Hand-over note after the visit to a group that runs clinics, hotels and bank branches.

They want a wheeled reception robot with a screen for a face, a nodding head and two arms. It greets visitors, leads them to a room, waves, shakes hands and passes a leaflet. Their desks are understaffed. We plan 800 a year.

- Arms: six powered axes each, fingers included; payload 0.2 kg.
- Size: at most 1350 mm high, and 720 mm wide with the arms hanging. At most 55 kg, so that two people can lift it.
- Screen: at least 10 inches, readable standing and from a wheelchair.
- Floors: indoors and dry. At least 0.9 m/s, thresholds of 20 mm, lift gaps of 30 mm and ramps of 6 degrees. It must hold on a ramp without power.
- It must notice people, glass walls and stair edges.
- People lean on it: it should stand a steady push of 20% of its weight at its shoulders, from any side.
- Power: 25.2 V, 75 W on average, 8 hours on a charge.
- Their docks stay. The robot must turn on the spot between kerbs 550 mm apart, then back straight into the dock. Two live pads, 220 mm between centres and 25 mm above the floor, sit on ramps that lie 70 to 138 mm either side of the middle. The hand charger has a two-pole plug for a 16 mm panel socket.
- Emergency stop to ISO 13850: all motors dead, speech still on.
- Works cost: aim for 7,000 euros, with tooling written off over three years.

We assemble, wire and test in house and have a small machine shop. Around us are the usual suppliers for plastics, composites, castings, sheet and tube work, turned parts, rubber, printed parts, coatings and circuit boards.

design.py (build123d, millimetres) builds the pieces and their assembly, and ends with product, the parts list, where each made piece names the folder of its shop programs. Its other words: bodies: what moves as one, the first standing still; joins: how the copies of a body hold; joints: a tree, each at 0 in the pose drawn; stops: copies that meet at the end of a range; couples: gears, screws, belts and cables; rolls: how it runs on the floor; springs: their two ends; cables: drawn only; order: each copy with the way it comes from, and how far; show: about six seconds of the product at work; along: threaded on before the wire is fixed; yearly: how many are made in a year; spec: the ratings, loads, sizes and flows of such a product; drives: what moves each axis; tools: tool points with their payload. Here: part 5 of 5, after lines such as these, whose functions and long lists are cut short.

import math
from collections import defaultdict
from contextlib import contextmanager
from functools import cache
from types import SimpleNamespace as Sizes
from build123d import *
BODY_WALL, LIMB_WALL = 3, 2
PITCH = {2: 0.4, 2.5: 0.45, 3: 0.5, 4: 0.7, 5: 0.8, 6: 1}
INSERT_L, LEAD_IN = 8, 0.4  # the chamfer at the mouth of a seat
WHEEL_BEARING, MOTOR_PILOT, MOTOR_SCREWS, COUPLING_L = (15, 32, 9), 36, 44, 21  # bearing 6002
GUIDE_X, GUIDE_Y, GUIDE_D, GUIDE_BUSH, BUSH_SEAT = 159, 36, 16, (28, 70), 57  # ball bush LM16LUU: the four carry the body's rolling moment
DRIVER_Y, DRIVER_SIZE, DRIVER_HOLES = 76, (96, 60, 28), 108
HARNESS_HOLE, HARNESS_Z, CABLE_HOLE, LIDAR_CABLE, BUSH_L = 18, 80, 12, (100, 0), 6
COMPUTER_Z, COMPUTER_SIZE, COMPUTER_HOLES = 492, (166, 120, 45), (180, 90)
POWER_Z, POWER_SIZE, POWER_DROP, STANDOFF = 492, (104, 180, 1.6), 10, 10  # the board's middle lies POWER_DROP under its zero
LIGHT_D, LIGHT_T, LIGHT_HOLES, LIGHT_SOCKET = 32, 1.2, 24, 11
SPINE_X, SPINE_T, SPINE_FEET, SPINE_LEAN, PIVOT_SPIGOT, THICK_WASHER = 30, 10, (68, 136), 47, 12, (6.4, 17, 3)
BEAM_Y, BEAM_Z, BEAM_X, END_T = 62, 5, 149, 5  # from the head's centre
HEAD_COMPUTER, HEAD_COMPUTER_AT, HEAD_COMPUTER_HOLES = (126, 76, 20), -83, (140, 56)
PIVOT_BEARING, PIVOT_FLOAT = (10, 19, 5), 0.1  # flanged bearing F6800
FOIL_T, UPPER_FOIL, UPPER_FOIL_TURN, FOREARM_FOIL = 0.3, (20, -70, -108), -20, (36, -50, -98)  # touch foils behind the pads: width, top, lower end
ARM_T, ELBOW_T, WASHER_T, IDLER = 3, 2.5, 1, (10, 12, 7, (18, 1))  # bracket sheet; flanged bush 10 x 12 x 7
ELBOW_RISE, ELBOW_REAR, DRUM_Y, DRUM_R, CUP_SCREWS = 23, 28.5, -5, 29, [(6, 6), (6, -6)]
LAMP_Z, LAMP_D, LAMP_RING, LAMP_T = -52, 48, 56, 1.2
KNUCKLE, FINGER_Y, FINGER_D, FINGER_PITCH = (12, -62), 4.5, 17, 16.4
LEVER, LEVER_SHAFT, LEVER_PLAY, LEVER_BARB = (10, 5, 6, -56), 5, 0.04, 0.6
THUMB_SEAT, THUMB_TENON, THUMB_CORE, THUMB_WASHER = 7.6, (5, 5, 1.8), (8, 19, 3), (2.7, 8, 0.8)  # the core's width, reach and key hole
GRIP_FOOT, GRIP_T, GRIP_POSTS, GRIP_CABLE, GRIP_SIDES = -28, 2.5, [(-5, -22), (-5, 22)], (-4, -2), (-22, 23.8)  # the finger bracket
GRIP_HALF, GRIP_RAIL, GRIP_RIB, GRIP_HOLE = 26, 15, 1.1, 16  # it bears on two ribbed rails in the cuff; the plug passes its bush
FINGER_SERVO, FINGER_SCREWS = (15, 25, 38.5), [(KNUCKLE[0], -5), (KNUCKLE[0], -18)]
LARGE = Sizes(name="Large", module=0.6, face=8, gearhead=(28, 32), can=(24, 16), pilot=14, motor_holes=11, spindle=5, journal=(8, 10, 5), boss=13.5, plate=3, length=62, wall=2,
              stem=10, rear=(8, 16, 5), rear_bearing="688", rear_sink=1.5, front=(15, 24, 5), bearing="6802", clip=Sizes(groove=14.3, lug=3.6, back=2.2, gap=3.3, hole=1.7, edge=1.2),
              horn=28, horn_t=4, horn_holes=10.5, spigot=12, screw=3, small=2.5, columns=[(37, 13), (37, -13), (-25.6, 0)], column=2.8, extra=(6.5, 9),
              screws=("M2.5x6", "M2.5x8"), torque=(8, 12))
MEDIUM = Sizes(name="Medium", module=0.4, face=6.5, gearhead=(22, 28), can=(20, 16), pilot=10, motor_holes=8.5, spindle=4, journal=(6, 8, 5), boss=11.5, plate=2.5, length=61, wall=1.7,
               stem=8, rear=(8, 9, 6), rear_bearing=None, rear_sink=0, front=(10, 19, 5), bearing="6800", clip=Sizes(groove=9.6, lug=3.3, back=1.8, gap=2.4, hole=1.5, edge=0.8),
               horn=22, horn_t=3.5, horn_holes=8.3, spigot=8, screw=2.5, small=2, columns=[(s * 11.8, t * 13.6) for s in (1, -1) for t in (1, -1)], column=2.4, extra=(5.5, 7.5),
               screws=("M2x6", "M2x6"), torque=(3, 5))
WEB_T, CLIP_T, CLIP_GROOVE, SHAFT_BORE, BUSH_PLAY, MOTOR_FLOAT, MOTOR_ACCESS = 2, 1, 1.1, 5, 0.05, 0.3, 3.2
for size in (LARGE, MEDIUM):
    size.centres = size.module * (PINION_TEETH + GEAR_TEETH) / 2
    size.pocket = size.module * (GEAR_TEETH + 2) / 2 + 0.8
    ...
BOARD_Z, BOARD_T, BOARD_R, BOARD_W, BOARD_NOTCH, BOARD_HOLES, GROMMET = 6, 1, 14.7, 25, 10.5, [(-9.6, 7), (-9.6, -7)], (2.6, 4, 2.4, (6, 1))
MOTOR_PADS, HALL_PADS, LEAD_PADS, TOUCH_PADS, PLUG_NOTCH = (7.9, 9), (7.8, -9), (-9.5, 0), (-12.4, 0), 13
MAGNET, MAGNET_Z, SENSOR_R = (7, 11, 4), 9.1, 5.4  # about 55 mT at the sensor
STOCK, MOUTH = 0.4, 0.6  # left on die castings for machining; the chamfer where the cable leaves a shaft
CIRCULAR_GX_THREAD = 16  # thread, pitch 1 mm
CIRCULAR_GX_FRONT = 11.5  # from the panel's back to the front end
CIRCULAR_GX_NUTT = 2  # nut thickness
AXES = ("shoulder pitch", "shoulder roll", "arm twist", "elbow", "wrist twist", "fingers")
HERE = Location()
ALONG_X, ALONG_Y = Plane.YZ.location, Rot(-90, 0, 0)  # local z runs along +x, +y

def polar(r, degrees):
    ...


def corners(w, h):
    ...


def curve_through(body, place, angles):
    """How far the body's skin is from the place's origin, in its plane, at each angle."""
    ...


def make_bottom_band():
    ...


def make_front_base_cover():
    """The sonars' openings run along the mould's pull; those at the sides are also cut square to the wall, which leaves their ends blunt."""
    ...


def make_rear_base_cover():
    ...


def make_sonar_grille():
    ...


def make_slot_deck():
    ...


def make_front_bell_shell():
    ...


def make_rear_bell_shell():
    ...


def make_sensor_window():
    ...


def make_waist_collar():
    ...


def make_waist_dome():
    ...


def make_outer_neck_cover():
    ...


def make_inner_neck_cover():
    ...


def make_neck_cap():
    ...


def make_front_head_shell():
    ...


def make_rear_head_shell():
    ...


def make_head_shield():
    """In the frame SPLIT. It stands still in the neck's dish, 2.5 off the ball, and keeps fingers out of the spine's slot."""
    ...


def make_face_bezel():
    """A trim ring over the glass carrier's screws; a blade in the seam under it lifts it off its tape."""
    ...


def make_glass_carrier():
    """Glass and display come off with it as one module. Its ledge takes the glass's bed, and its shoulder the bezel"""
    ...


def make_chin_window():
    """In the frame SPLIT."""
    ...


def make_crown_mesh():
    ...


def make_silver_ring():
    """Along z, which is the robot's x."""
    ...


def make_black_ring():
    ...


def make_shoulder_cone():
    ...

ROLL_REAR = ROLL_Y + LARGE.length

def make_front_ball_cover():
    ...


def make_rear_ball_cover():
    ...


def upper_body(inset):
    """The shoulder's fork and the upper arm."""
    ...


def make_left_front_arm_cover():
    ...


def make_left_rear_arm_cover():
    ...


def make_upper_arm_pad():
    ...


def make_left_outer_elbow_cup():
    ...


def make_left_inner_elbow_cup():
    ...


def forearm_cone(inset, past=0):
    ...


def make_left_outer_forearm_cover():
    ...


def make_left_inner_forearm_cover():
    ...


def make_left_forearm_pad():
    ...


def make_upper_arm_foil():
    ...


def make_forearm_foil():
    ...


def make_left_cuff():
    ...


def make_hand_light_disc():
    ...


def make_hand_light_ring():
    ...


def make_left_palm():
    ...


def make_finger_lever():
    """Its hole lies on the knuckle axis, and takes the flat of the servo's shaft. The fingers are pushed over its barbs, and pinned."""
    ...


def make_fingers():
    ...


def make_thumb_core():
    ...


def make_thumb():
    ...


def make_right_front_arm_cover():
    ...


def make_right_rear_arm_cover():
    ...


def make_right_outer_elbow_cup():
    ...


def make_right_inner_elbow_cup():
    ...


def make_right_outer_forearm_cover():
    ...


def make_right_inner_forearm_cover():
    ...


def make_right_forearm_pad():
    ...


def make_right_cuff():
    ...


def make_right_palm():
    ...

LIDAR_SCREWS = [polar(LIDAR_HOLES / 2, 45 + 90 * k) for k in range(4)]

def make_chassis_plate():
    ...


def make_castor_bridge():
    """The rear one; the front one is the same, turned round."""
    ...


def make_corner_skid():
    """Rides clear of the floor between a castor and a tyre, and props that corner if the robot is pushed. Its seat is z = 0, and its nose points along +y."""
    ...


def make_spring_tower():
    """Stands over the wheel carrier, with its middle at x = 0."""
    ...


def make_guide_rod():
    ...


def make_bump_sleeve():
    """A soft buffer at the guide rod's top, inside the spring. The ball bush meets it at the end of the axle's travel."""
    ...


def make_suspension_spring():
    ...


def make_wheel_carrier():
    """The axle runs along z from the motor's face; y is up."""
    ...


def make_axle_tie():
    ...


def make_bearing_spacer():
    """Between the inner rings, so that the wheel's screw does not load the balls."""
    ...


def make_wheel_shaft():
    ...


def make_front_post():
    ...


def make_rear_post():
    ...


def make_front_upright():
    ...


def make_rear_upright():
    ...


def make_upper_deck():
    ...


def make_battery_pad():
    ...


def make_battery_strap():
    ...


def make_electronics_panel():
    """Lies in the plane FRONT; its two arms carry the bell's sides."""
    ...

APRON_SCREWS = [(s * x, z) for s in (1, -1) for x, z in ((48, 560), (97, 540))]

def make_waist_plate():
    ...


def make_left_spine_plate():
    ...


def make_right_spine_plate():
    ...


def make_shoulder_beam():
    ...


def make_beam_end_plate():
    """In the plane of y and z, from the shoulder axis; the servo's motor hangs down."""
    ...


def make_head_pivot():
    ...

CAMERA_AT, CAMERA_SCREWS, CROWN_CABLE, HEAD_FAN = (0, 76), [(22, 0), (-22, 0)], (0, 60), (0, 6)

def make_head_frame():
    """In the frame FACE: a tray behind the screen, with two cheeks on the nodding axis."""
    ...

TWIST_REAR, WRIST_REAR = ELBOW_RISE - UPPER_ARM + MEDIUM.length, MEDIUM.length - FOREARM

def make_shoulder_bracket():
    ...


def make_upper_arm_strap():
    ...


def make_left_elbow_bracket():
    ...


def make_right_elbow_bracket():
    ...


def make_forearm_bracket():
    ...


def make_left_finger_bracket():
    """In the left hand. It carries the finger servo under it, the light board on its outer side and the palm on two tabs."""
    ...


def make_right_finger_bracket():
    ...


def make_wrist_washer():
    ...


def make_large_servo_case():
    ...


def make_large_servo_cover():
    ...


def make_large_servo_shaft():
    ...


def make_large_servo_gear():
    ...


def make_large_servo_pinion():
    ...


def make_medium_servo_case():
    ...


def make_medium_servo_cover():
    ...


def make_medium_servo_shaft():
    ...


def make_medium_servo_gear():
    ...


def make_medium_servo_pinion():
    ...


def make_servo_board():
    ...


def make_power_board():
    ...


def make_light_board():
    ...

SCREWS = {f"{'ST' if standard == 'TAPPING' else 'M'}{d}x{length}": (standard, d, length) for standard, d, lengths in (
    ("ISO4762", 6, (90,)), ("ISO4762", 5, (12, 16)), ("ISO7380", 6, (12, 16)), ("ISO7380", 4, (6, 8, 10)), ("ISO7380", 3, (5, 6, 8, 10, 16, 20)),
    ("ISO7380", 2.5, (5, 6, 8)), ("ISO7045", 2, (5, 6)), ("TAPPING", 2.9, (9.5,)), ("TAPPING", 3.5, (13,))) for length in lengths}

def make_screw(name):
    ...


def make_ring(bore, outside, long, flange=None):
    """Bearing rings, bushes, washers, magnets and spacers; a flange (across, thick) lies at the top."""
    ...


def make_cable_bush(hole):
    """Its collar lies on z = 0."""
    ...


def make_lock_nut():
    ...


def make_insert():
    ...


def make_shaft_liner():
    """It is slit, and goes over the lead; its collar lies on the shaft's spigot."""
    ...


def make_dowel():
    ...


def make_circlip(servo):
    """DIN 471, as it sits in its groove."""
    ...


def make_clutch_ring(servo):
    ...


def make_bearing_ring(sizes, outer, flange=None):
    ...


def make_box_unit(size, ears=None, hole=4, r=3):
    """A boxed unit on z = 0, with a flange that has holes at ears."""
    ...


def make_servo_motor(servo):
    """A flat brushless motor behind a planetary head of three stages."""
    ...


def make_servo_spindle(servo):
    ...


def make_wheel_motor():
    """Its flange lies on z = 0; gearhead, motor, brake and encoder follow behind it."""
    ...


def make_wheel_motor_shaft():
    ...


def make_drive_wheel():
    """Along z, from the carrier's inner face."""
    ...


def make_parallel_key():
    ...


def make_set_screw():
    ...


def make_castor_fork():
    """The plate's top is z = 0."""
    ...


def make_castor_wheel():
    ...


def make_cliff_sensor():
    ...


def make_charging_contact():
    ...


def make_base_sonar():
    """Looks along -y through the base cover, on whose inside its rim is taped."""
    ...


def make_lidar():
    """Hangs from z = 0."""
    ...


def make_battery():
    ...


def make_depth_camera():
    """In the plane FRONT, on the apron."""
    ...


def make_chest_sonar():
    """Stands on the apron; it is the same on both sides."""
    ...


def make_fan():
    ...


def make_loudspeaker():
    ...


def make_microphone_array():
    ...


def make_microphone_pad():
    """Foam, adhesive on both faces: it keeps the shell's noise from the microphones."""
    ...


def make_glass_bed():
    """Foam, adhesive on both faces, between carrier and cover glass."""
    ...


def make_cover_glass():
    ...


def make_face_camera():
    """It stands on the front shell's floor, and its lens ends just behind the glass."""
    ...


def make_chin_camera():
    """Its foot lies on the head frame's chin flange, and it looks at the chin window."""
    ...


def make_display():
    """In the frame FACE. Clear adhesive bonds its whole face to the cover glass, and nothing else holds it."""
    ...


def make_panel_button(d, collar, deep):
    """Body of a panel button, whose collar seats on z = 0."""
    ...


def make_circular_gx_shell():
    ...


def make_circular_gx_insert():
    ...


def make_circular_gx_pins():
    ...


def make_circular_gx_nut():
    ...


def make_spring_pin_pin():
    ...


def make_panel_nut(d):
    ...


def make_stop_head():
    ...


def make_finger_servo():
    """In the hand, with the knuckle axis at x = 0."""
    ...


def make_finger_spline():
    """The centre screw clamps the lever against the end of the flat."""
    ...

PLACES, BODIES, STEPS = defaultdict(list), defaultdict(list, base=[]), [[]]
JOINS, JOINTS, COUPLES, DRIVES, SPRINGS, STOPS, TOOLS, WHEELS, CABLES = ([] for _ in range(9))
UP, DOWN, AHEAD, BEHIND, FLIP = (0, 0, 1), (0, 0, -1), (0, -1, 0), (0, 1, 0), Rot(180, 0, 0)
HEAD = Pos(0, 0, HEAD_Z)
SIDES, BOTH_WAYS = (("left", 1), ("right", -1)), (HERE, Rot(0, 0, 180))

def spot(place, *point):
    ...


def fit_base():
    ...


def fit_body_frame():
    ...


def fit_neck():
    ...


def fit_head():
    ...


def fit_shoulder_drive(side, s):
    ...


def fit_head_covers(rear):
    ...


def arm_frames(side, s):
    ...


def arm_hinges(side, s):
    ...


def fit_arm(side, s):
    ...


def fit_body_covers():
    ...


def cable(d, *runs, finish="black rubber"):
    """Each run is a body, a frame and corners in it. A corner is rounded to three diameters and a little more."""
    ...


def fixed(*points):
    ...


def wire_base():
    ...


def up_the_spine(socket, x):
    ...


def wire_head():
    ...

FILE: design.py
def wire_arm(side, s):
    """One bus runs from servo to servo. Each lead is part of its servo: the grommet grips it, it leaves through the hollow shaft, and it ends in a plug."""
    # its four fine-stranded FEP cores of 0.34 mm2 lie loose from grommet to plug, so that a joint winds them round each other and twists no jacket; they are drawn as one
    # the upper arm's twist has no room for a liner: there the lead leaves over the shaft's chamfer
    (pitch, roll, twist, bend, wrist, _), (ball, upper, elbow, forearm, hand, _) = [f"{side} {axis}" for axis in AXES], arm_frames(side, s)
    run = lambda body, frame, *points: (body, frame, [(s * x, y, z) for x, y, z in points])
    grip, socket, edge, back, pads = BOARD_Z - GROMMET[3][1], BOARD_Z - 1, BOARD_W / 2, BEAM_X + END_T, TOUCH_PADS[0]
    cable(3.5, fixed(*up_the_spine(f"{side} arm", s * 12)), run("base", HEAD, (12, -5, -64), (135, -5, -64), (back + socket, -46, -22), (back + socket, -40, 0), (back + socket, -edge, 0)))
    cable(2.5, run("base", HEAD, (back + grip, 0, 0), (back + 15, 0, 0)),
          run(pitch, ball, (-46.5, 0, 0), (-45, 6, 26), (-24, 15, 30), (0, ROLL_REAR - socket, 34), (0, ROLL_REAR - socket, edge)))
    cable(2.5, run(pitch, ball, (0, ROLL_REAR - grip, 0), (0, ROLL_REAR - 15, 0)),
          run(roll, upper, (0, -45.5, 0), (10, -43, -11), (14.5, -38, -23), (14.5, -26, -37), (14.5, -14, -53), (15, 20, -96), (9, 28, -116), (0, 28, TWIST_REAR - socket), (0, edge, TWIST_REAR - socket)))
    cable(2.5, run(roll, upper, (0, 0, TWIST_REAR - grip), (0, 0, TWIST_REAR - 15)),
          run(twist, elbow, (-1, 0, 32), (-1, 0, 19), (ELBOW_REAR - socket, 0, 19), (ELBOW_REAR - socket, 0, edge - 1.5)))
    cable(2.5, run(twist, elbow, (ELBOW_REAR - grip, 0, 0), (ELBOW_REAR - 15, 0, 0)),
          run(bend, forearm, (-40.4, 0, 0), (-38, 8, -22), (-36.6, 10, -42), (-34, 17, -51), (-26, 24, -63), (-10, 30, -74), (0, 26, WRIST_REAR - socket), (0, edge, WRIST_REAR - socket)))
    cable(2.5, run(bend, forearm, (0, 0, WRIST_REAR - grip), (0, 0, WRIST_REAR - 15)), run(wrist, hand, (0, 0, -12), (*GRIP_CABLE, -22), (*GRIP_CABLE, -46), (KNUCKLE[0] - FINGER_SERVO[0] / 2, -8, -46)))
    # each foil's tail plugs into a short lead from the servo beside it; the plug is not drawn
    foil = polar(curve_through(upper_body(LIMB_WALL + FOIL_T), Pos(0, 0, -100), [UPPER_FOIL_TURN])[0], UPPER_FOIL_TURN)
    cable(1, run(roll, upper, (-pads, 0, TWIST_REAR - BOARD_Z), (-pads, 0, TWIST_REAR - 1.5), (4, 10, TWIST_REAR - 1.5), (4, 23, TWIST_REAR - 1.5), (18, 22, -112), (26, 5, -100), (*foil, -100)))
    foil = curve_through(forearm_cone(LIMB_WALL + FOIL_T), Pos(0, 0, -58), [0])[0]
    cable(1, run(bend, forearm, (pads, 0, WRIST_REAR - BOARD_Z), (pads, 0, WRIST_REAR - 1.5), (-4, 10, WRIST_REAR - 1.5), (-4, 22, WRIST_REAR - 1.5), (14, 24, -60), (28, 0, -58), (foil, 0, -58)))
    for y, finish in ((0.6, "red rubber"), (-0.6, "black rubber")):
        cable(1, run(wrist, hand, (KNUCKLE[0] + FINGER_SERVO[0] / 2, y - 2, -33.5), (29.5, y - 2, -33.5), (29.5, y, LAMP_Z + LIGHT_SOCKET), (GRIP_SIDES[1] + LIGHT_T, y, LAMP_Z + LIGHT_SOCKET)), finish=finish)


fit_base()
fit_body_frame()
for arm in SIDES:
    arm_hinges(*arm)
fit_neck()
rear_shell = fit_head()
for arm in SIDES:
    fit_shoulder_drive(*arm)
fit_head_covers(rear_shell)
for arm in SIDES:
    fit_arm(*arm)
fit_body_covers()
wire_base()
wire_head()
for arm in SIDES:
    wire_arm(*arm)


def copies(piece, shape):
    return [place * shape for place in PLACES[piece]]


if __name__ == "__main__":
    assembly = Compound(children=[
        *copies("Chassis plate", make_chassis_plate()),  # Chassis plate
        *copies("Castor bridge", make_castor_bridge()),  # Castor bridge
        *copies("Corner skid", make_corner_skid()),  # Corner skid
        *copies("Spring tower", make_spring_tower()),  # Spring tower
        *copies("Guide rod", make_guide_rod()),  # Guide rod
        *copies("Bump sleeve", make_bump_sleeve()),  # Bump sleeve
        *copies("Suspension spring", make_suspension_spring()),  # Suspension spring
        *copies("Wheel carrier", make_wheel_carrier()),  # Wheel carrier
        *copies("Axle tie", make_axle_tie()),  # Axle tie
        *copies("Bearing spacer", make_bearing_spacer()),  # Bearing spacer
        *copies("Wheel shaft", make_wheel_shaft()),  # Wheel shaft
        *copies("Front post", make_front_post()),  # Front post
        *copies("Rear post", make_rear_post()),  # Rear post
        *copies("Bottom band", make_bottom_band()),  # Bottom band
        *copies("Slot deck", make_slot_deck()),  # Slot deck
        *copies("Front base cover", make_front_base_cover()),  # Front base cover
        *copies("Rear base cover", make_rear_base_cover()),  # Rear base cover
        *copies("Sonar grille", make_sonar_grille()),  # Sonar grille
        *copies("Upper deck", make_upper_deck()),  # Upper deck
        *copies("Front upright", make_front_upright()),  # Front upright
        *copies("Rear upright", make_rear_upright()),  # Rear upright
        *copies("Electronics panel", make_electronics_panel()),  # Electronics panel
        *copies("Battery pad", make_battery_pad()),  # Battery pad
        *copies("Battery strap", make_battery_strap()),  # Battery strap
        *copies("Waist plate", make_waist_plate()),  # Waist plate
        *copies("Power board", make_power_board()),  # Power board
        *copies("Light board", make_light_board()),  # Light board
        *copies("Front bell shell", make_front_bell_shell()),  # Front bell shell
        *copies("Rear bell shell", make_rear_bell_shell()),  # Rear bell shell
        *copies("Sensor window", make_sensor_window()),  # Sensor window
        *copies("Waist collar", make_waist_collar()),  # Waist collar
        *copies("Waist dome", make_waist_dome()),  # Waist dome
        *copies("Left spine plate", make_left_spine_plate()),  # Left spine plate
        *copies("Right spine plate", make_right_spine_plate()),  # Right spine plate
        *copies("Inner neck cover", make_inner_neck_cover()),  # Inner neck cover
        *copies("Outer neck cover", make_outer_neck_cover()),  # Outer neck cover
        *copies("Neck cap", make_neck_cap()),  # Neck cap
        *copies("Head shield", make_head_shield()),  # Head shield
        *copies("Shoulder beam", make_shoulder_beam()),  # Shoulder beam
        *copies("Beam end plate", make_beam_end_plate()),  # Beam end plate
        *copies("Head pivot", make_head_pivot()),  # Head pivot
        *copies("Head frame", make_head_frame()),  # Head frame
        *copies("Front head shell", make_front_head_shell()),  # Front head shell
        *copies("Rear head shell", make_rear_head_shell()),  # Rear head shell
        *copies("Face bezel", make_face_bezel()),  # Face bezel
        *copies("Glass carrier", make_glass_carrier()),  # Glass carrier
        *copies("Chin window", make_chin_window()),  # Chin window
        *copies("Crown mesh", make_crown_mesh()),  # Crown mesh
        *copies("Silver ring", make_silver_ring()),  # Silver ring
        *copies("Black ring", make_black_ring()),  # Black ring
        *copies("Shoulder cone", make_shoulder_cone()),  # Shoulder cone
        *copies("Shoulder bracket", make_shoulder_bracket()),  # Shoulder bracket
        *copies("Front ball cover", make_front_ball_cover()),  # Front ball cover
        *copies("Rear ball cover", make_rear_ball_cover()),  # Rear ball cover
        *copies("Upper arm strap", make_upper_arm_strap()),  # Upper arm strap
        *copies("Upper arm pad", make_upper_arm_pad()),  # Upper arm pad
        *copies("Forearm bracket", make_forearm_bracket()),  # Forearm bracket
        *copies("Wrist washer", make_wrist_washer()),  # Wrist washer
        *copies("Finger lever", make_finger_lever()),  # Finger lever
        *copies("Fingers", make_fingers()),  # Fingers
        *copies("Thumb", make_thumb()),  # Thumb
        *copies("Thumb core", make_thumb_core()),  # Thumb core
        *copies("Hand light disc", make_hand_light_disc()),  # Hand light disc
        *copies("Hand light ring", make_hand_light_ring()),  # Hand light ring
        *copies("Left front arm cover", make_left_front_arm_cover()),  # Left front arm cover
        *copies("Right front arm cover", make_right_front_arm_cover()),  # Right front arm cover
        *copies("Left rear arm cover", make_left_rear_arm_cover()),  # Left rear arm cover
        *copies("Right rear arm cover", make_right_rear_arm_cover()),  # Right rear arm cover
        *copies("Left elbow bracket", make_left_elbow_bracket()),  # Left elbow bracket
        *copies("Right elbow bracket", make_right_elbow_bracket()),  # Right elbow bracket
        *copies("Left outer elbow cup", make_left_outer_elbow_cup()),  # Left outer elbow cup
        *copies("Right outer elbow cup", make_right_outer_elbow_cup()),  # Right outer elbow cup
        *copies("Left inner elbow cup", make_left_inner_elbow_cup()),  # Left inner elbow cup
        *copies("Right inner elbow cup", make_right_inner_elbow_cup()),  # Right inner elbow cup
        *copies("Left outer forearm cover", make_left_outer_forearm_cover()),  # Left outer forearm cover
        *copies("Right outer forearm cover", make_right_outer_forearm_cover()),  # Right outer forearm cover
        *copies("Left inner forearm cover", make_left_inner_forearm_cover()),  # Left inner forearm cover
        *copies("Right inner forearm cover", make_right_inner_forearm_cover()),  # Right inner forearm cover
        *copies("Left forearm pad", make_left_forearm_pad()),  # Left forearm pad
        *copies("Right forearm pad", make_right_forearm_pad()),  # Right forearm pad
        *copies("Left cuff", make_left_cuff()),  # Left cuff
        *copies("Right cuff", make_right_cuff()),  # Right cuff
        *copies("Left finger bracket", make_left_finger_bracket()),  # Left finger bracket
        *copies("Right finger bracket", make_right_finger_bracket()),  # Right finger bracket
        *copies("Left palm", make_left_palm()),  # Left palm
        *copies("Right palm", make_right_palm()),  # Right palm
        *copies("Large servo case", make_large_servo_case()),  # Large servo case
        *copies("Large servo cover", make_large_servo_cover()),  # Large servo cover
        *copies("Large servo shaft", make_large_servo_shaft()),  # Large servo shaft
        *copies("Large servo gear", make_large_servo_gear()),  # Large servo gear
        *copies("Large servo pinion", make_large_servo_pinion()),  # Large servo pinion
        *copies("Medium servo case", make_medium_servo_case()),  # Medium servo case
        *copies("Medium servo cover", make_medium_servo_cover()),  # Medium servo cover
        *copies("Medium servo shaft", make_medium_servo_shaft()),  # Medium servo shaft
        *copies("Medium servo gear", make_medium_servo_gear()),  # Medium servo gear
        *copies("Medium servo pinion", make_medium_servo_pinion()),  # Medium servo pinion
        *copies("Servo board", make_servo_board()),  # Servo board
        *copies("Wheel motor", make_wheel_motor()),  # Wheel motor
        *copies("Wheel motor shaft", make_wheel_motor_shaft()),  # Wheel motor shaft
        *copies("Drive wheel", make_drive_wheel()),  # Drive wheel
        *copies("Parallel key", make_parallel_key()),  # Parallel key
        *copies("Set screw", make_set_screw()),  # Set screw
        *copies("Castor fork", make_castor_fork()),  # Castor fork
        *copies("Castor wheel", make_castor_wheel()),  # Castor wheel
        *copies("Cliff sensor", make_cliff_sensor()),  # Cliff sensor
        *copies("Charging contact", make_charging_contact()),  # Charging contact
        *copies("Base sonar", make_base_sonar()),  # Base sonar
        *copies("Lidar", make_lidar()),  # Lidar
        *copies("Battery", make_battery()),  # Battery
        *copies("Depth camera", make_depth_camera()),  # Depth camera
        *copies("Chest sonar", make_chest_sonar()),  # Chest sonar
        *copies("Fan", make_fan()),  # Fan
        *copies("Loudspeaker", make_loudspeaker()),  # Loudspeaker
        *copies("Microphone array", make_microphone_array()),  # Microphone array
        *copies("Microphone pad", make_microphone_pad()),  # Microphone pad
        *copies("Face camera", make_face_camera()),  # Face camera
        *copies("Chin camera", make_chin_camera()),  # Chin camera
        *copies("Glass bed", make_glass_bed()),  # Glass bed
        *copies("Cover glass", make_cover_glass()),  # Cover glass
        *copies("Upper arm foil", make_upper_arm_foil()),  # Upper arm foil
        *copies("Forearm foil", make_forearm_foil()),  # Forearm foil
        *copies("Display", make_display()),  # Display
        *copies("Finger servo", make_finger_servo()),  # Finger servo
        *copies("Large servo motor", make_servo_motor(LARGE)),  # Large servo motor
        *copies("Large servo spindle", make_servo_spindle(LARGE)),  # Large servo spindle
        *copies("Large clutch ring", make_clutch_ring(LARGE)),  # Large clutch ring
        *copies("Large circlip", make_circlip(LARGE)),  # Large circlip
        *copies("Large pinion bush", make_ring(*LARGE.journal)),  # Large pinion bush
        *copies("Medium servo motor", make_servo_motor(MEDIUM)),  # Medium servo motor
        *copies("Medium servo spindle", make_servo_spindle(MEDIUM)),  # Medium servo spindle
        *copies("Medium clutch ring", make_clutch_ring(MEDIUM)),  # Medium clutch ring
        *copies("Medium circlip", make_circlip(MEDIUM)),  # Medium circlip
        *copies("Medium rear bush", make_ring(*MEDIUM.rear)),  # Medium rear bush
        *copies("Medium pinion bush", make_ring(*MEDIUM.journal)),  # Medium pinion bush
        *copies("Shaft liner", make_shaft_liner()),  # Shaft liner
        *copies("Ring magnet", make_ring(*MAGNET)),  # Ring magnet
        *copies("Horn dowel", make_dowel()),  # Horn dowel
        *copies("Lead grommet", make_ring(*GROMMET)),  # Lead grommet
        *copies("Finger spline", make_finger_spline()),  # Finger spline
        *copies("Finger pin", make_spring_pin_pin()),  # Finger pin
        *copies("Wheel driver", make_box_unit(DRIVER_SIZE, corners(DRIVER_HOLES, 0)[::2])),  # Wheel driver
        *copies("Navigation computer", make_box_unit(COMPUTER_SIZE, corners(*COMPUTER_HOLES))),  # Navigation computer
        *copies("Head computer", make_box_unit(HEAD_COMPUTER, corners(*HEAD_COMPUTER_HOLES), 3)),  # Head computer
        *copies("Stop button", make_panel_button(16, 22, 34)),  # Stop button
        *copies("Stop button head", make_stop_head()),  # Stop button head
        *copies("Stop button nut", make_panel_nut(16)),  # Stop button nut
        *copies("Main switch", make_panel_button(19, 22, 30)),  # Main switch
        *copies("Main switch nut", make_panel_nut(19)),  # Main switch nut
        *copies("Brake release", make_panel_button(19, 22, 30)),  # Brake release
        *copies("Brake release nut", make_panel_nut(19)),  # Brake release nut
        *copies("Charge socket", make_circular_gx_shell()),  # Charge socket
        *copies("Charge socket insert", make_circular_gx_insert()),  # Charge socket insert
        *copies("Charge socket pins", make_circular_gx_pins()),  # Charge socket pins
        *copies("Charge socket nut", make_circular_gx_nut()),  # Charge socket nut
        *copies("Ball bush", make_ring(GUIDE_D + 0.03, *GUIDE_BUSH)),  # Ball bush
        *copies("Idler bush", make_ring(*IDLER)),  # Idler bush
        *copies("Wheel washer", make_ring(6.4, 18, 1.6)),  # Wheel washer
        *copies("Pivot washer", make_ring(6.4, 12, 1.6)),  # Pivot washer
        *copies("Shell washer", make_ring(4.3, 12, 1)),  # Shell washer
        *copies("Thumb washer", make_ring(*THUMB_WASHER)),  # Thumb washer
        *copies("Thick washer", make_ring(*THICK_WASHER)),  # Thick washer
        *copies("Standoff", make_ring(3, 4.2, STANDOFF)),  # Standoff
        *copies("Insert", make_insert()),  # Insert
        *copies("Lock nut M6", make_lock_nut()),  # Lock nut M6
        *copies("Large cable bush", make_cable_bush(HARNESS_HOLE)),  # Large cable bush
        *copies("Small cable bush", make_cable_bush(CABLE_HOLE)),  # Small cable bush
        *copies("Hand cable bush", make_cable_bush(GRIP_HOLE)),  # Hand cable bush
        *copies("Bearing 6002 outer ring", make_bearing_ring(WHEEL_BEARING, True)),  # Bearing 6002 outer ring
        *copies("Bearing 6002 inner ring", make_bearing_ring(WHEEL_BEARING, False)),  # Bearing 6002 inner ring
        *copies("Bearing 6802 outer ring", make_bearing_ring(LARGE.front, True)),  # Bearing 6802 outer ring

        *copies("Bearing 6802 inner ring", make_bearing_ring(LARGE.front, False)),  # Bearing 6802 inner ring
        *copies("Bearing 688 outer ring", make_bearing_ring(LARGE.rear, True)),  # Bearing 688 outer ring
        *copies("Bearing 688 inner ring", make_bearing_ring(LARGE.rear, False)),  # Bearing 688 inner ring
        *copies("Bearing 6800 outer ring", make_bearing_ring(MEDIUM.front, True)),  # Bearing 6800 outer ring
        *copies("Bearing 6800 inner ring", make_bearing_ring(MEDIUM.front, False)),  # Bearing 6800 inner ring
        *copies("Bearing F6800 outer ring", make_bearing_ring(PIVOT_BEARING, True, (21, 1))),  # Bearing F6800 outer ring
        *copies("Bearing F6800 inner ring", make_bearing_ring(PIVOT_BEARING, False)),  # Bearing F6800 inner ring
        *copies("Screw M6x90", make_screw("M6x90")),  # Screw M6x90
        *copies("Screw M5x12", make_screw("M5x12")),  # Screw M5x12
        *copies("Screw M5x16", make_screw("M5x16")),  # Screw M5x16
        *copies("Screw M6x12", make_screw("M6x12")),  # Screw M6x12
        *copies("Screw M6x16", make_screw("M6x16")),  # Screw M6x16
        *copies("Screw M4x6", make_screw("M4x6")),  # Screw M4x6
        *copies("Screw M4x8", make_screw("M4x8")),  # Screw M4x8
        *copies("Screw M4x10", make_screw("M4x10")),  # Screw M4x10
        *copies("Screw M3x5", make_screw("M3x5")),  # Screw M3x5
        *copies("Screw M3x6", make_screw("M3x6")),  # Screw M3x6
        *copies("Screw M3x8", make_screw("M3x8")),  # Screw M3x8
        *copies("Screw M3x10", make_screw("M3x10")),  # Screw M3x10
        *copies("Screw M3x16", make_screw("M3x16")),  # Screw M3x16
        *copies("Screw M3x20", make_screw("M3x20")),  # Screw M3x20
        *copies("Screw M2.5x5", make_screw("M2.5x5")),  # Screw M2.5x5
        *copies("Screw M2.5x6", make_screw("M2.5x6")),  # Screw M2.5x6
        *copies("Screw M2.5x8", make_screw("M2.5x8")),  # Screw M2.5x8
        *copies("Screw M2x5", make_screw("M2x5")),  # Screw M2x5
        *copies("Screw M2x6", make_screw("M2x6")),  # Screw M2x6
        *copies("Screw ST2.9x9.5", make_screw("ST2.9x9.5")),  # Screw ST2.9x9.5
        *copies("Screw ST3.5x13", make_screw("ST3.5x13")),  # Screw ST3.5x13
    ])


# ---------------------------------------------------------------- the product
WHITE, BLACK, GLOW, SILVER = "#f2f2f2 plastic", "#101010 plastic", "#c4f0ee plastic", "#b9bcc0 paint"
MADE = {
    ("ABS", WHITE): ["Front base cover", "Rear base cover", "Front bell shell", "Rear bell shell", "Outer neck cover", "Neck cap", "Head shield", "Front head shell", "Rear head shell",
                     "Front ball cover", "Rear ball cover", *(f"{side} {piece}" for side in ("Left", "Right") for piece in (
                         "front arm cover", "rear arm cover", "outer elbow cup", "inner elbow cup", "outer forearm cover", "inner forearm cover", "cuff", "palm"))],
    ("ABS", BLACK): ["Bottom band", "Black ring", "Glass carrier"],
    ("ABS", GLOW): ["Slot deck"],
    ("ABS", "#8e9194 plastic"): ["Inner neck cover"],
    ("ABS", "chrome"): ["Waist collar", "Face bezel", "Silver ring", "Hand light ring"],
    ("ABS", SILVER): ["Crown mesh", "Shoulder cone"],
    ("PC", BLACK): ["Sensor window", "Chin window"],
    ("PC", GLOW): ["Waist dome", "Hand light disc"],
    ("TPE", WHITE): ["Upper arm pad", "Left forearm pad", "Right forearm pad"],
    ("silicone", WHITE): ["Fingers", "Thumb"],
    ("foam", "grey rubber"): ["Battery pad"],
    ("mild steel S235", "zinc steel"): ["Chassis plate", "Castor bridge", "Spring tower", "Battery strap", "Axle tie"],
    ("aluminium 5052-H32", "aluminium"): ["Sonar grille", "Upper deck", "Electronics panel", "Waist plate", "Head frame", "Beam end plate", "Wrist washer",
                                          "Left finger bracket", "Right finger bracket", "Finger lever", "Thumb core"],
    ("steel C45", "blackened steel"): ["Shoulder bracket", "Upper arm strap", "Left elbow bracket", "Right elbow bracket", "Forearm bracket"],
    ("aluminium 6061-T6", "aluminium"): ["Wheel carrier", "Front post", "Left spine plate", "Right spine plate", "Head pivot"],
    ("aluminium 6063-T6", "aluminium"): ["Rear post", "Front upright", "Rear upright", "Shoulder beam"],
    ("aluminium A380", "aluminium"): [f"{size} servo {piece}" for size in ("Large", "Medium") for piece in ("case", "cover")],
    ("alloy steel 42CrMo4", "steel"): ["Wheel shaft"],
    ("stainless steel 303", "stainless steel"): ["Large servo shaft", "Medium servo shaft"],
    ("free-cutting steel 11SMnPb30", "steel"): ["Bearing spacer"],
    ("hardened shaft steel", "steel"): ["Guide rod"],
    ("TPU", BLACK): ["Bump sleeve"],
    ("foam", "black rubber"): ["Microphone pad", "Glass bed"],
    ("case-hardening steel 16MnCr5", "steel"): [f"{size} servo {piece}" for size in ("Large", "Medium") for piece in ("gear", "pinion")],
    ("spring steel", "steel"): ["Suspension spring"],
    ("FR4", "green plastic"): ["Servo board", "Power board", "Light board"],
    ("acetal (POM)", BLACK): ["Corner skid"],
}


def bought(name, grams, material="steel", finish="steel", **more):
    return {"bought": name, "grams": grams, "material": material, "finish": finish, **more}


def threads(d, points, deep, place=HERE, male=False, pitch=None):
    """Threads that run from the place's plane along its z."""
    return [{"male": male, "d": d, "pitch": pitch or PITCH[d], "from": spot(place, *p, 0), "to": spot(place, *p, deep)} for p in points]


def unit(name, *parts):
    """The parts of one bought unit: piece, grams, material, finish, threads."""
    return {piece: bought(name, grams, material, finish, **({"threads": more[0]} if more else {})) for piece, grams, material, finish, *more in parts}


def servo_parts(size, motor, grams):
    kind = f"{size.name} servo"
    holes = threads(size.small, [(0, y) for _, y in size.motor_screws], STOCK - 5, Pos(0, 0, size.web_z - STOCK))
    return {**unit(motor, (f"{kind} motor", grams, "steel", "steel", holes), (f"{kind} spindle", size.spindle - 2, "steel", "steel")),
            f"{size.name} clutch ring": bought(f"tolerance ring {size.front[0]} x {size.face}, slips at {size.torque[1] + 2} N m", 1, "stainless steel"),
            f"{size.name} circlip": bought(f"external circlip DIN 471 {size.front[0]} x {CLIP_T}", 0.5, "spring steel", "blackened steel", flexible=True),
            f"{size.name} pinion bush": bought("wrapped composite bush {} x {} x {}, PTFE on bronze, 140 MPa".format(*size.journal), 0.12 * size.journal[0])}


BOUGHT = {
    **{f"Screw {name}": {"bought": f"{standard} {name.removeprefix('ST')}"} for name, (standard, _, _) in SCREWS.items()},
    **{f"Bearing {name} {ring} ring": {"bought": f"BEARING {name}"} for name in ("6002", "688", "6800", "6802") for ring in ("outer", "inner")},
    **unit("flanged ball bearing F6800, 10 x 19 x 5", ("Bearing F6800 outer ring", 4, "steel", "steel"), ("Bearing F6800 inner ring", 2, "steel", "steel")),
    **servo_parts(LARGE, "geared brushless motor 28 x 48 mm, 24 V 22 W, 139:1, with Hall sensors", 135),
    **servo_parts(MEDIUM, "geared brushless motor 22 x 44 mm, 24 V 11 W, 104:1, with Hall sensors", 75),
    "Medium rear bush": bought("dry-running polymer plain bush {} x {} x {}, 80 MPa".format(*MEDIUM.rear), 0.3, "PA6-GF30", "#4a4a4a plastic"),
    "Shaft liner": bought("slit flanged cable sleeve 4 x 5 x 8, polyamide", 0.2, "PA6", BLACK),
    "Lead grommet": bought("silicone grommet for a hole of 4", 0.1, "silicone", "black rubber"),
    "Ring magnet": bought("sintered ring magnet N42SH, 11 x 7 x 4, poles across", 1.7, "neodymium", "nickel"),
    "Horn dowel": {"bought": "ISO2338 3x8"},
    "Upper arm foil": bought("self-adhesive capacitive touch foil 20 x 38", 0.3, "PET", "copper", flexible=True),
    "Forearm foil": bought("self-adhesive capacitive touch foil 36 x 48", 0.6, "PET", "copper", flexible=True),
    **unit("geared brushless motor 24 V 100 W, 20:1, with encoder and a 24 V 6 W spring brake of 3 N m at the output", ("Wheel motor", 1630, "steel", "black paint"), ("Wheel motor shaft", 17, "steel", "steel")),
    **unit("fixed castor with a double-row omni wheel 100 x 32, rubber rollers, plate 74 x 54, 30 kg", ("Castor fork", 175, "steel", "zinc steel"), ("Castor wheel", 290, "PA6", BLACK)),
    **unit("bus servo 24 V 3 W, 1 N m", ("Finger servo", 32, "aluminium", "black paint", threads(2.5, [(0, y) for _, y in FINGER_SCREWS], -6, Pos(0, 0, GRIP_FOOT - GRIP_T))),
           ("Finger spline", 1.2, "steel", "steel", threads(3, [(0, 0)], -6, ALONG_Y * Pos(0, 0, LEVER[1] / 2 - 0.2)))),
    **unit("emergency stop button 16 mm, latching, 2 NC, 30 V 3 A", ("Stop button", 18, "PA6", "#e8c81e plastic", threads(16, [(0, 0)], -10, male=True, pitch=1)), ("Stop button head", 8, "PA6", "#d21e1e plastic")),
    **unit("GX aviation connector, 16 mm panel socket, 2 pins, 125 V, 7 A",
           ("Charge socket", 9.6, "zinc", "nickel", threads(CIRCULAR_GX_THREAD, [(0, 0)], CIRCULAR_GX_FRONT, male=True, pitch=1)),
           ("Charge socket insert", 1.2, "phenolic", BLACK), ("Charge socket pins", 0.9, "brass", "brass"),
           ("Charge socket nut", 1.4, "brass", "nickel", threads(CIRCULAR_GX_THREAD, [(0, 0)], CIRCULAR_GX_NUTT, Pos(0, 0, 2), pitch=1))),
    "Stop button nut": bought("panel nut M16x1", 4, "brass", "nickel", threads=threads(16, [(0, 0)], 3, pitch=1)),
    "Main switch": bought("latching push switch 19 mm, 30 V 5 A", 22, "stainless steel", threads=threads(19, [(0, 0)], -10, male=True, pitch=1)),
    "Brake release": bought("latching push switch 19 mm, 1 NO and 1 NC, 30 V 5 A", 24, "stainless steel", threads=threads(19, [(0, 0)], -10, male=True, pitch=1)),
    **{f"{piece} nut": bought("panel nut M19x1", 5, "brass", "nickel", threads=threads(19, [(0, 0)], 3, pitch=1)) for piece in ("Main switch", "Brake release")},
    "Drive wheel": bought("drive wheel 160 x 44, rubber tyre on an aluminium hub, bore 15 with keyway", 920, "aluminium", "#161616 plastic"),
    "Wheel driver": bought("brushless servo driver 24 V 10 A, RS485, with a terminal for the brake", 220, "aluminium", "black paint"),
    "Ball bush": bought("linear ball bush 16 x 28 x 70, long, 1230 N", 132),
    "Idler bush": bought("dry-running polymer bush 10 x 12 x 7 with collar", 0.6, "acetal", "#4a4a4a plastic"),
    "Large cable bush": bought("open cable bush for a hole of 18, polyamide", 0.5, "PA6", BLACK),
    "Small cable bush": bought("open cable bush for a hole of 12, polyamide", 0.3, "PA6", BLACK),
    "Hand cable bush": bought("open cable bush for a hole of 16, polyamide", 0.4, "PA6", BLACK),
    "Parallel key": bought("parallel key DIN 6885 A 5 x 5 x 20", 4),
    "Wheel washer": bought("large or penny washer ISO7093 M6, 18 x 1.6, zinc steel", 3, finish="zinc steel"),
    "Shell washer": bought("large or penny washer ISO7093 M4, 12 x 1, zinc steel", 0.8, finish="zinc steel"),
    "Thumb washer": bought("large washer DIN 9021 M2.5, 8 x 0.8, zinc steel", 0.3, finish="zinc steel"),
    "Finger pin": bought("slotted spring pin ISO 8752 4 x 30, heavy duty, 11.24 kN", 1.8, "spring steel", "blackened steel"),
    "Thick washer": bought("heavy washer DIN 7349 M6, 17 x 3, zinc steel", 4.6, finish="zinc steel"),
    "Pivot washer": {"bought": "ISO7089 M6"}, "Lock nut M6": {"bought": "ISO7040 M6"}, "Set screw": {"bought": "ISO4026 M5x6"}, "Standoff": {"bought": "STANDOFF M3x10"},
    "Insert": bought("brass heat-set insert M4 x 8, 6.3 over the knurl, for a hole of 5.6", 1, "brass", "brass", threads=threads(4, [(0, 0)], -INSERT_L)),
    "Battery": bought("lithium battery pack 25.2 V 30 Ah with protection board, thermistor and RS485 charge gauge, 30 A", 4800, "ABS", "#23395d plastic"),
    "Charging contact": bought("sprung charging contact 30 V 10 A in its insulator", 45, "PA6", BLACK, threads=threads(4, [(0, 14), (0, -14)], -8)),
    "Navigation computer": bought("embedded computer 12 V 25 W with inertial unit, Ethernet, four RS485 ports, three relay outputs and four inputs", 950, "aluminium", "black paint"),
    "Head computer": bought("embedded computer 12 V 10 W with Ethernet, Wi-Fi, 4G and amplifier", 260, "aluminium", "black paint"),
    "Display": bought("touch display 11.6 inch, 1920 x 1080, 12 V 6 W", 650, "glass", "#05060a plastic"),
    "Lidar": bought("lidar 360 degrees, 5 V 2 W", 200, "ABS", BLACK, threads=threads(3, LIDAR_SCREWS, -7)),
    "Depth camera": bought("depth camera 5 V 2.5 W", 260, "ABS", BLACK, threads=threads(3, APRON_SCREWS[::2], 7)),
    "Cover glass": bought("toughened cover glass 311 x 2, blacked out round screen and camera", 385, "glass", "#05060a plastic"),
    "Face camera": bought("camera module 13 MP, 5 V 1 W", 15, "ABS", BLACK),
    "Chin camera": bought("wide-angle floor camera 5 V 1 W", 35, "ABS", BLACK, threads=threads(3, CAMERA_SCREWS, 7)),
    "Microphone array": bought("six-microphone array 5 V 0.5 W", 35, "ABS", BLACK),
    "Chest sonar": bought("ultrasonic ranger 5 V 0.1 W", 18, "ABS", BLACK, threads=threads(3, [(0, -18)], 7)),
    "Base sonar": bought("ultrasonic and infrared ranger 5 V 0.2 W", 22, "ABS", "#55585c plastic"),
    "Cliff sensor": bought("infrared cliff sensor 5 V 0.1 W", 8, "ABS", BLACK),
    "Loudspeaker": bought("loudspeaker 52 mm in a sealed box, 4 ohm 5 W", 120, finish="black paint"),
    "Fan": bought("fan 50 mm, 12 V 1 W", 25, "PBT", BLACK),
}

product = {
    "name": "Wheeled reception robot",
    "yearly": 800,
    "pieces": {**{name: {"folder": name.lower().replace(" ", "_"), "material": material, "finish": finish} for (material, finish), names in MADE.items() for name in names}, **BOUGHT},
    "bodies": dict(BODIES),
    "joins": JOINS,
    "joints": JOINTS,
    "stops": STOPS,
    "couples": COUPLES,
    "springs": SPRINGS,
    "drives": DRIVES,
    "tools": TOOLS,
    # The cliff sensors are the last guard. Where the cameras have not seen the floor (backward, and in tight turns) it drives at 0.3 m/s at most, and stops within 30 mm.
    # It takes a threshold forward, squarely and at 0.5 m/s, and backs off first if it stands against the edge.
    "rolls": {"along": list(AHEAD), "wheels": WHEELS},
    # Rails. Battery 25.2 V, 30 A: it feeds the drive rail through a 25 A fuse and the logic through a 5 A fuse of its own; all peaks together take 28.3 A.
    # It is charged through a diode from the two contacts, or through another from the socket at the back. The navigation computer reads its gauge, and the dock's voltage.
    # Drive rail 25.2 V, 25 A: behind a relay and a transistor switch in series. The relay closes without load, and the transistors ramp the rail up. Each has its own contact of the
    # stop button and its own enable output of the navigation computer, which reads the button, the rail and the point between the two, and so finds a welded contact before it starts.
    # The rail feeds, each behind its own fuse, both wheel drivers (7.5 A, on plugs of 10 A), both arms (5 A) and the head servo (2 A): 2 x 6 + 2 x 5.7 + 1.5 = 24.9 A at the peak.
    # A wheel driver gives its motor up to 10 A and draws 6 A at most; it brakes with 1.5 m/s2 at most. One cable takes phases, encoder and brake on to the motor.
    # The wheels' spring brakes (0.25 A each) have the computer's third output, behind the stop button: it frees them once the drivers hold, and parks the robot while the arms work on.
    # The stop button, the main switch or a flat battery lets them close. They then hold 75 N (a 6 degree slope asks for 50), and slip under a push from the front or the back. A push toward a corner is taken by the skid there.
    # The release switch at the back frees them straight from the battery or the charger, and its second contact keeps the drive rail off meanwhile. Arms and head have no brakes, and sink against their gearing.
    # Four RS485 lines, each on its own port of the navigation computer: wheel drivers and battery, left arm, right arm, head servo. Each has a terminator and bias on the power board.
    # Each servo's board has a three-phase bridge with current sensing, the sensor for its ring magnet, and an input for a touch foil. It holds a large motor to 1.5 A and a medium one to 0.8 A,
    # falls back to the rated current after 2 s, and stops the arm on a touch or an overload. An arm so takes 5.7 A for 2 s at most, through plugs of 6.5 A and cores of 0.34 mm2.
    # On the power board only sockets with the same pin-out and voltage take the same plug.
    # The finger servo ends an arm's bus, and its second socket feeds the hand's light board.
    # Logic rail 25.2 V, 5 A: behind the main switch. It feeds the lights of dome and slot (0.1 A), and converters for the navigation computer and body fan (12 V, 3 A) and the head computer (12 V, 3 A).
    # The navigation computer feeds and reads lidar, depth camera, chest sonars and the chain of base sonars and cliff sensors (5 V, 1.5 A);
    # the head computer does so for display, both cameras, microphones, loudspeakers and its fan. An Ethernet cable up the spine joins the two.
    "cables": CABLES,
    "order": STEPS[0],
    "show": [
        {"move": {"roll": 400, "head": -8}, "seconds": 1.4},
        {"move": {"right shoulder pitch": 95, "right shoulder roll": 15, "right arm twist": -35, "right wrist twist": 50, "left shoulder pitch": 35, "left elbow": 30, "left fingers": 50}, "seconds": 1.4},
        {"move": {"right arm twist": 35, "right elbow": -25, "right fingers": 45, "left shoulder roll": 45, "left arm twist": -50, "left wrist twist": -60, "head": 12}, "light": True, "seconds": 1.4},
        {"move": {"head": 0, **{f"{side} {axis}": 0 for side, _ in SIDES for axis in AXES}}, "seconds": 1.8},
    ],
    "spec": {"size": [None, 537, 1214], "grams": 45000, "volts": 25.2, "watts": 75, "run_hours": 8},
}
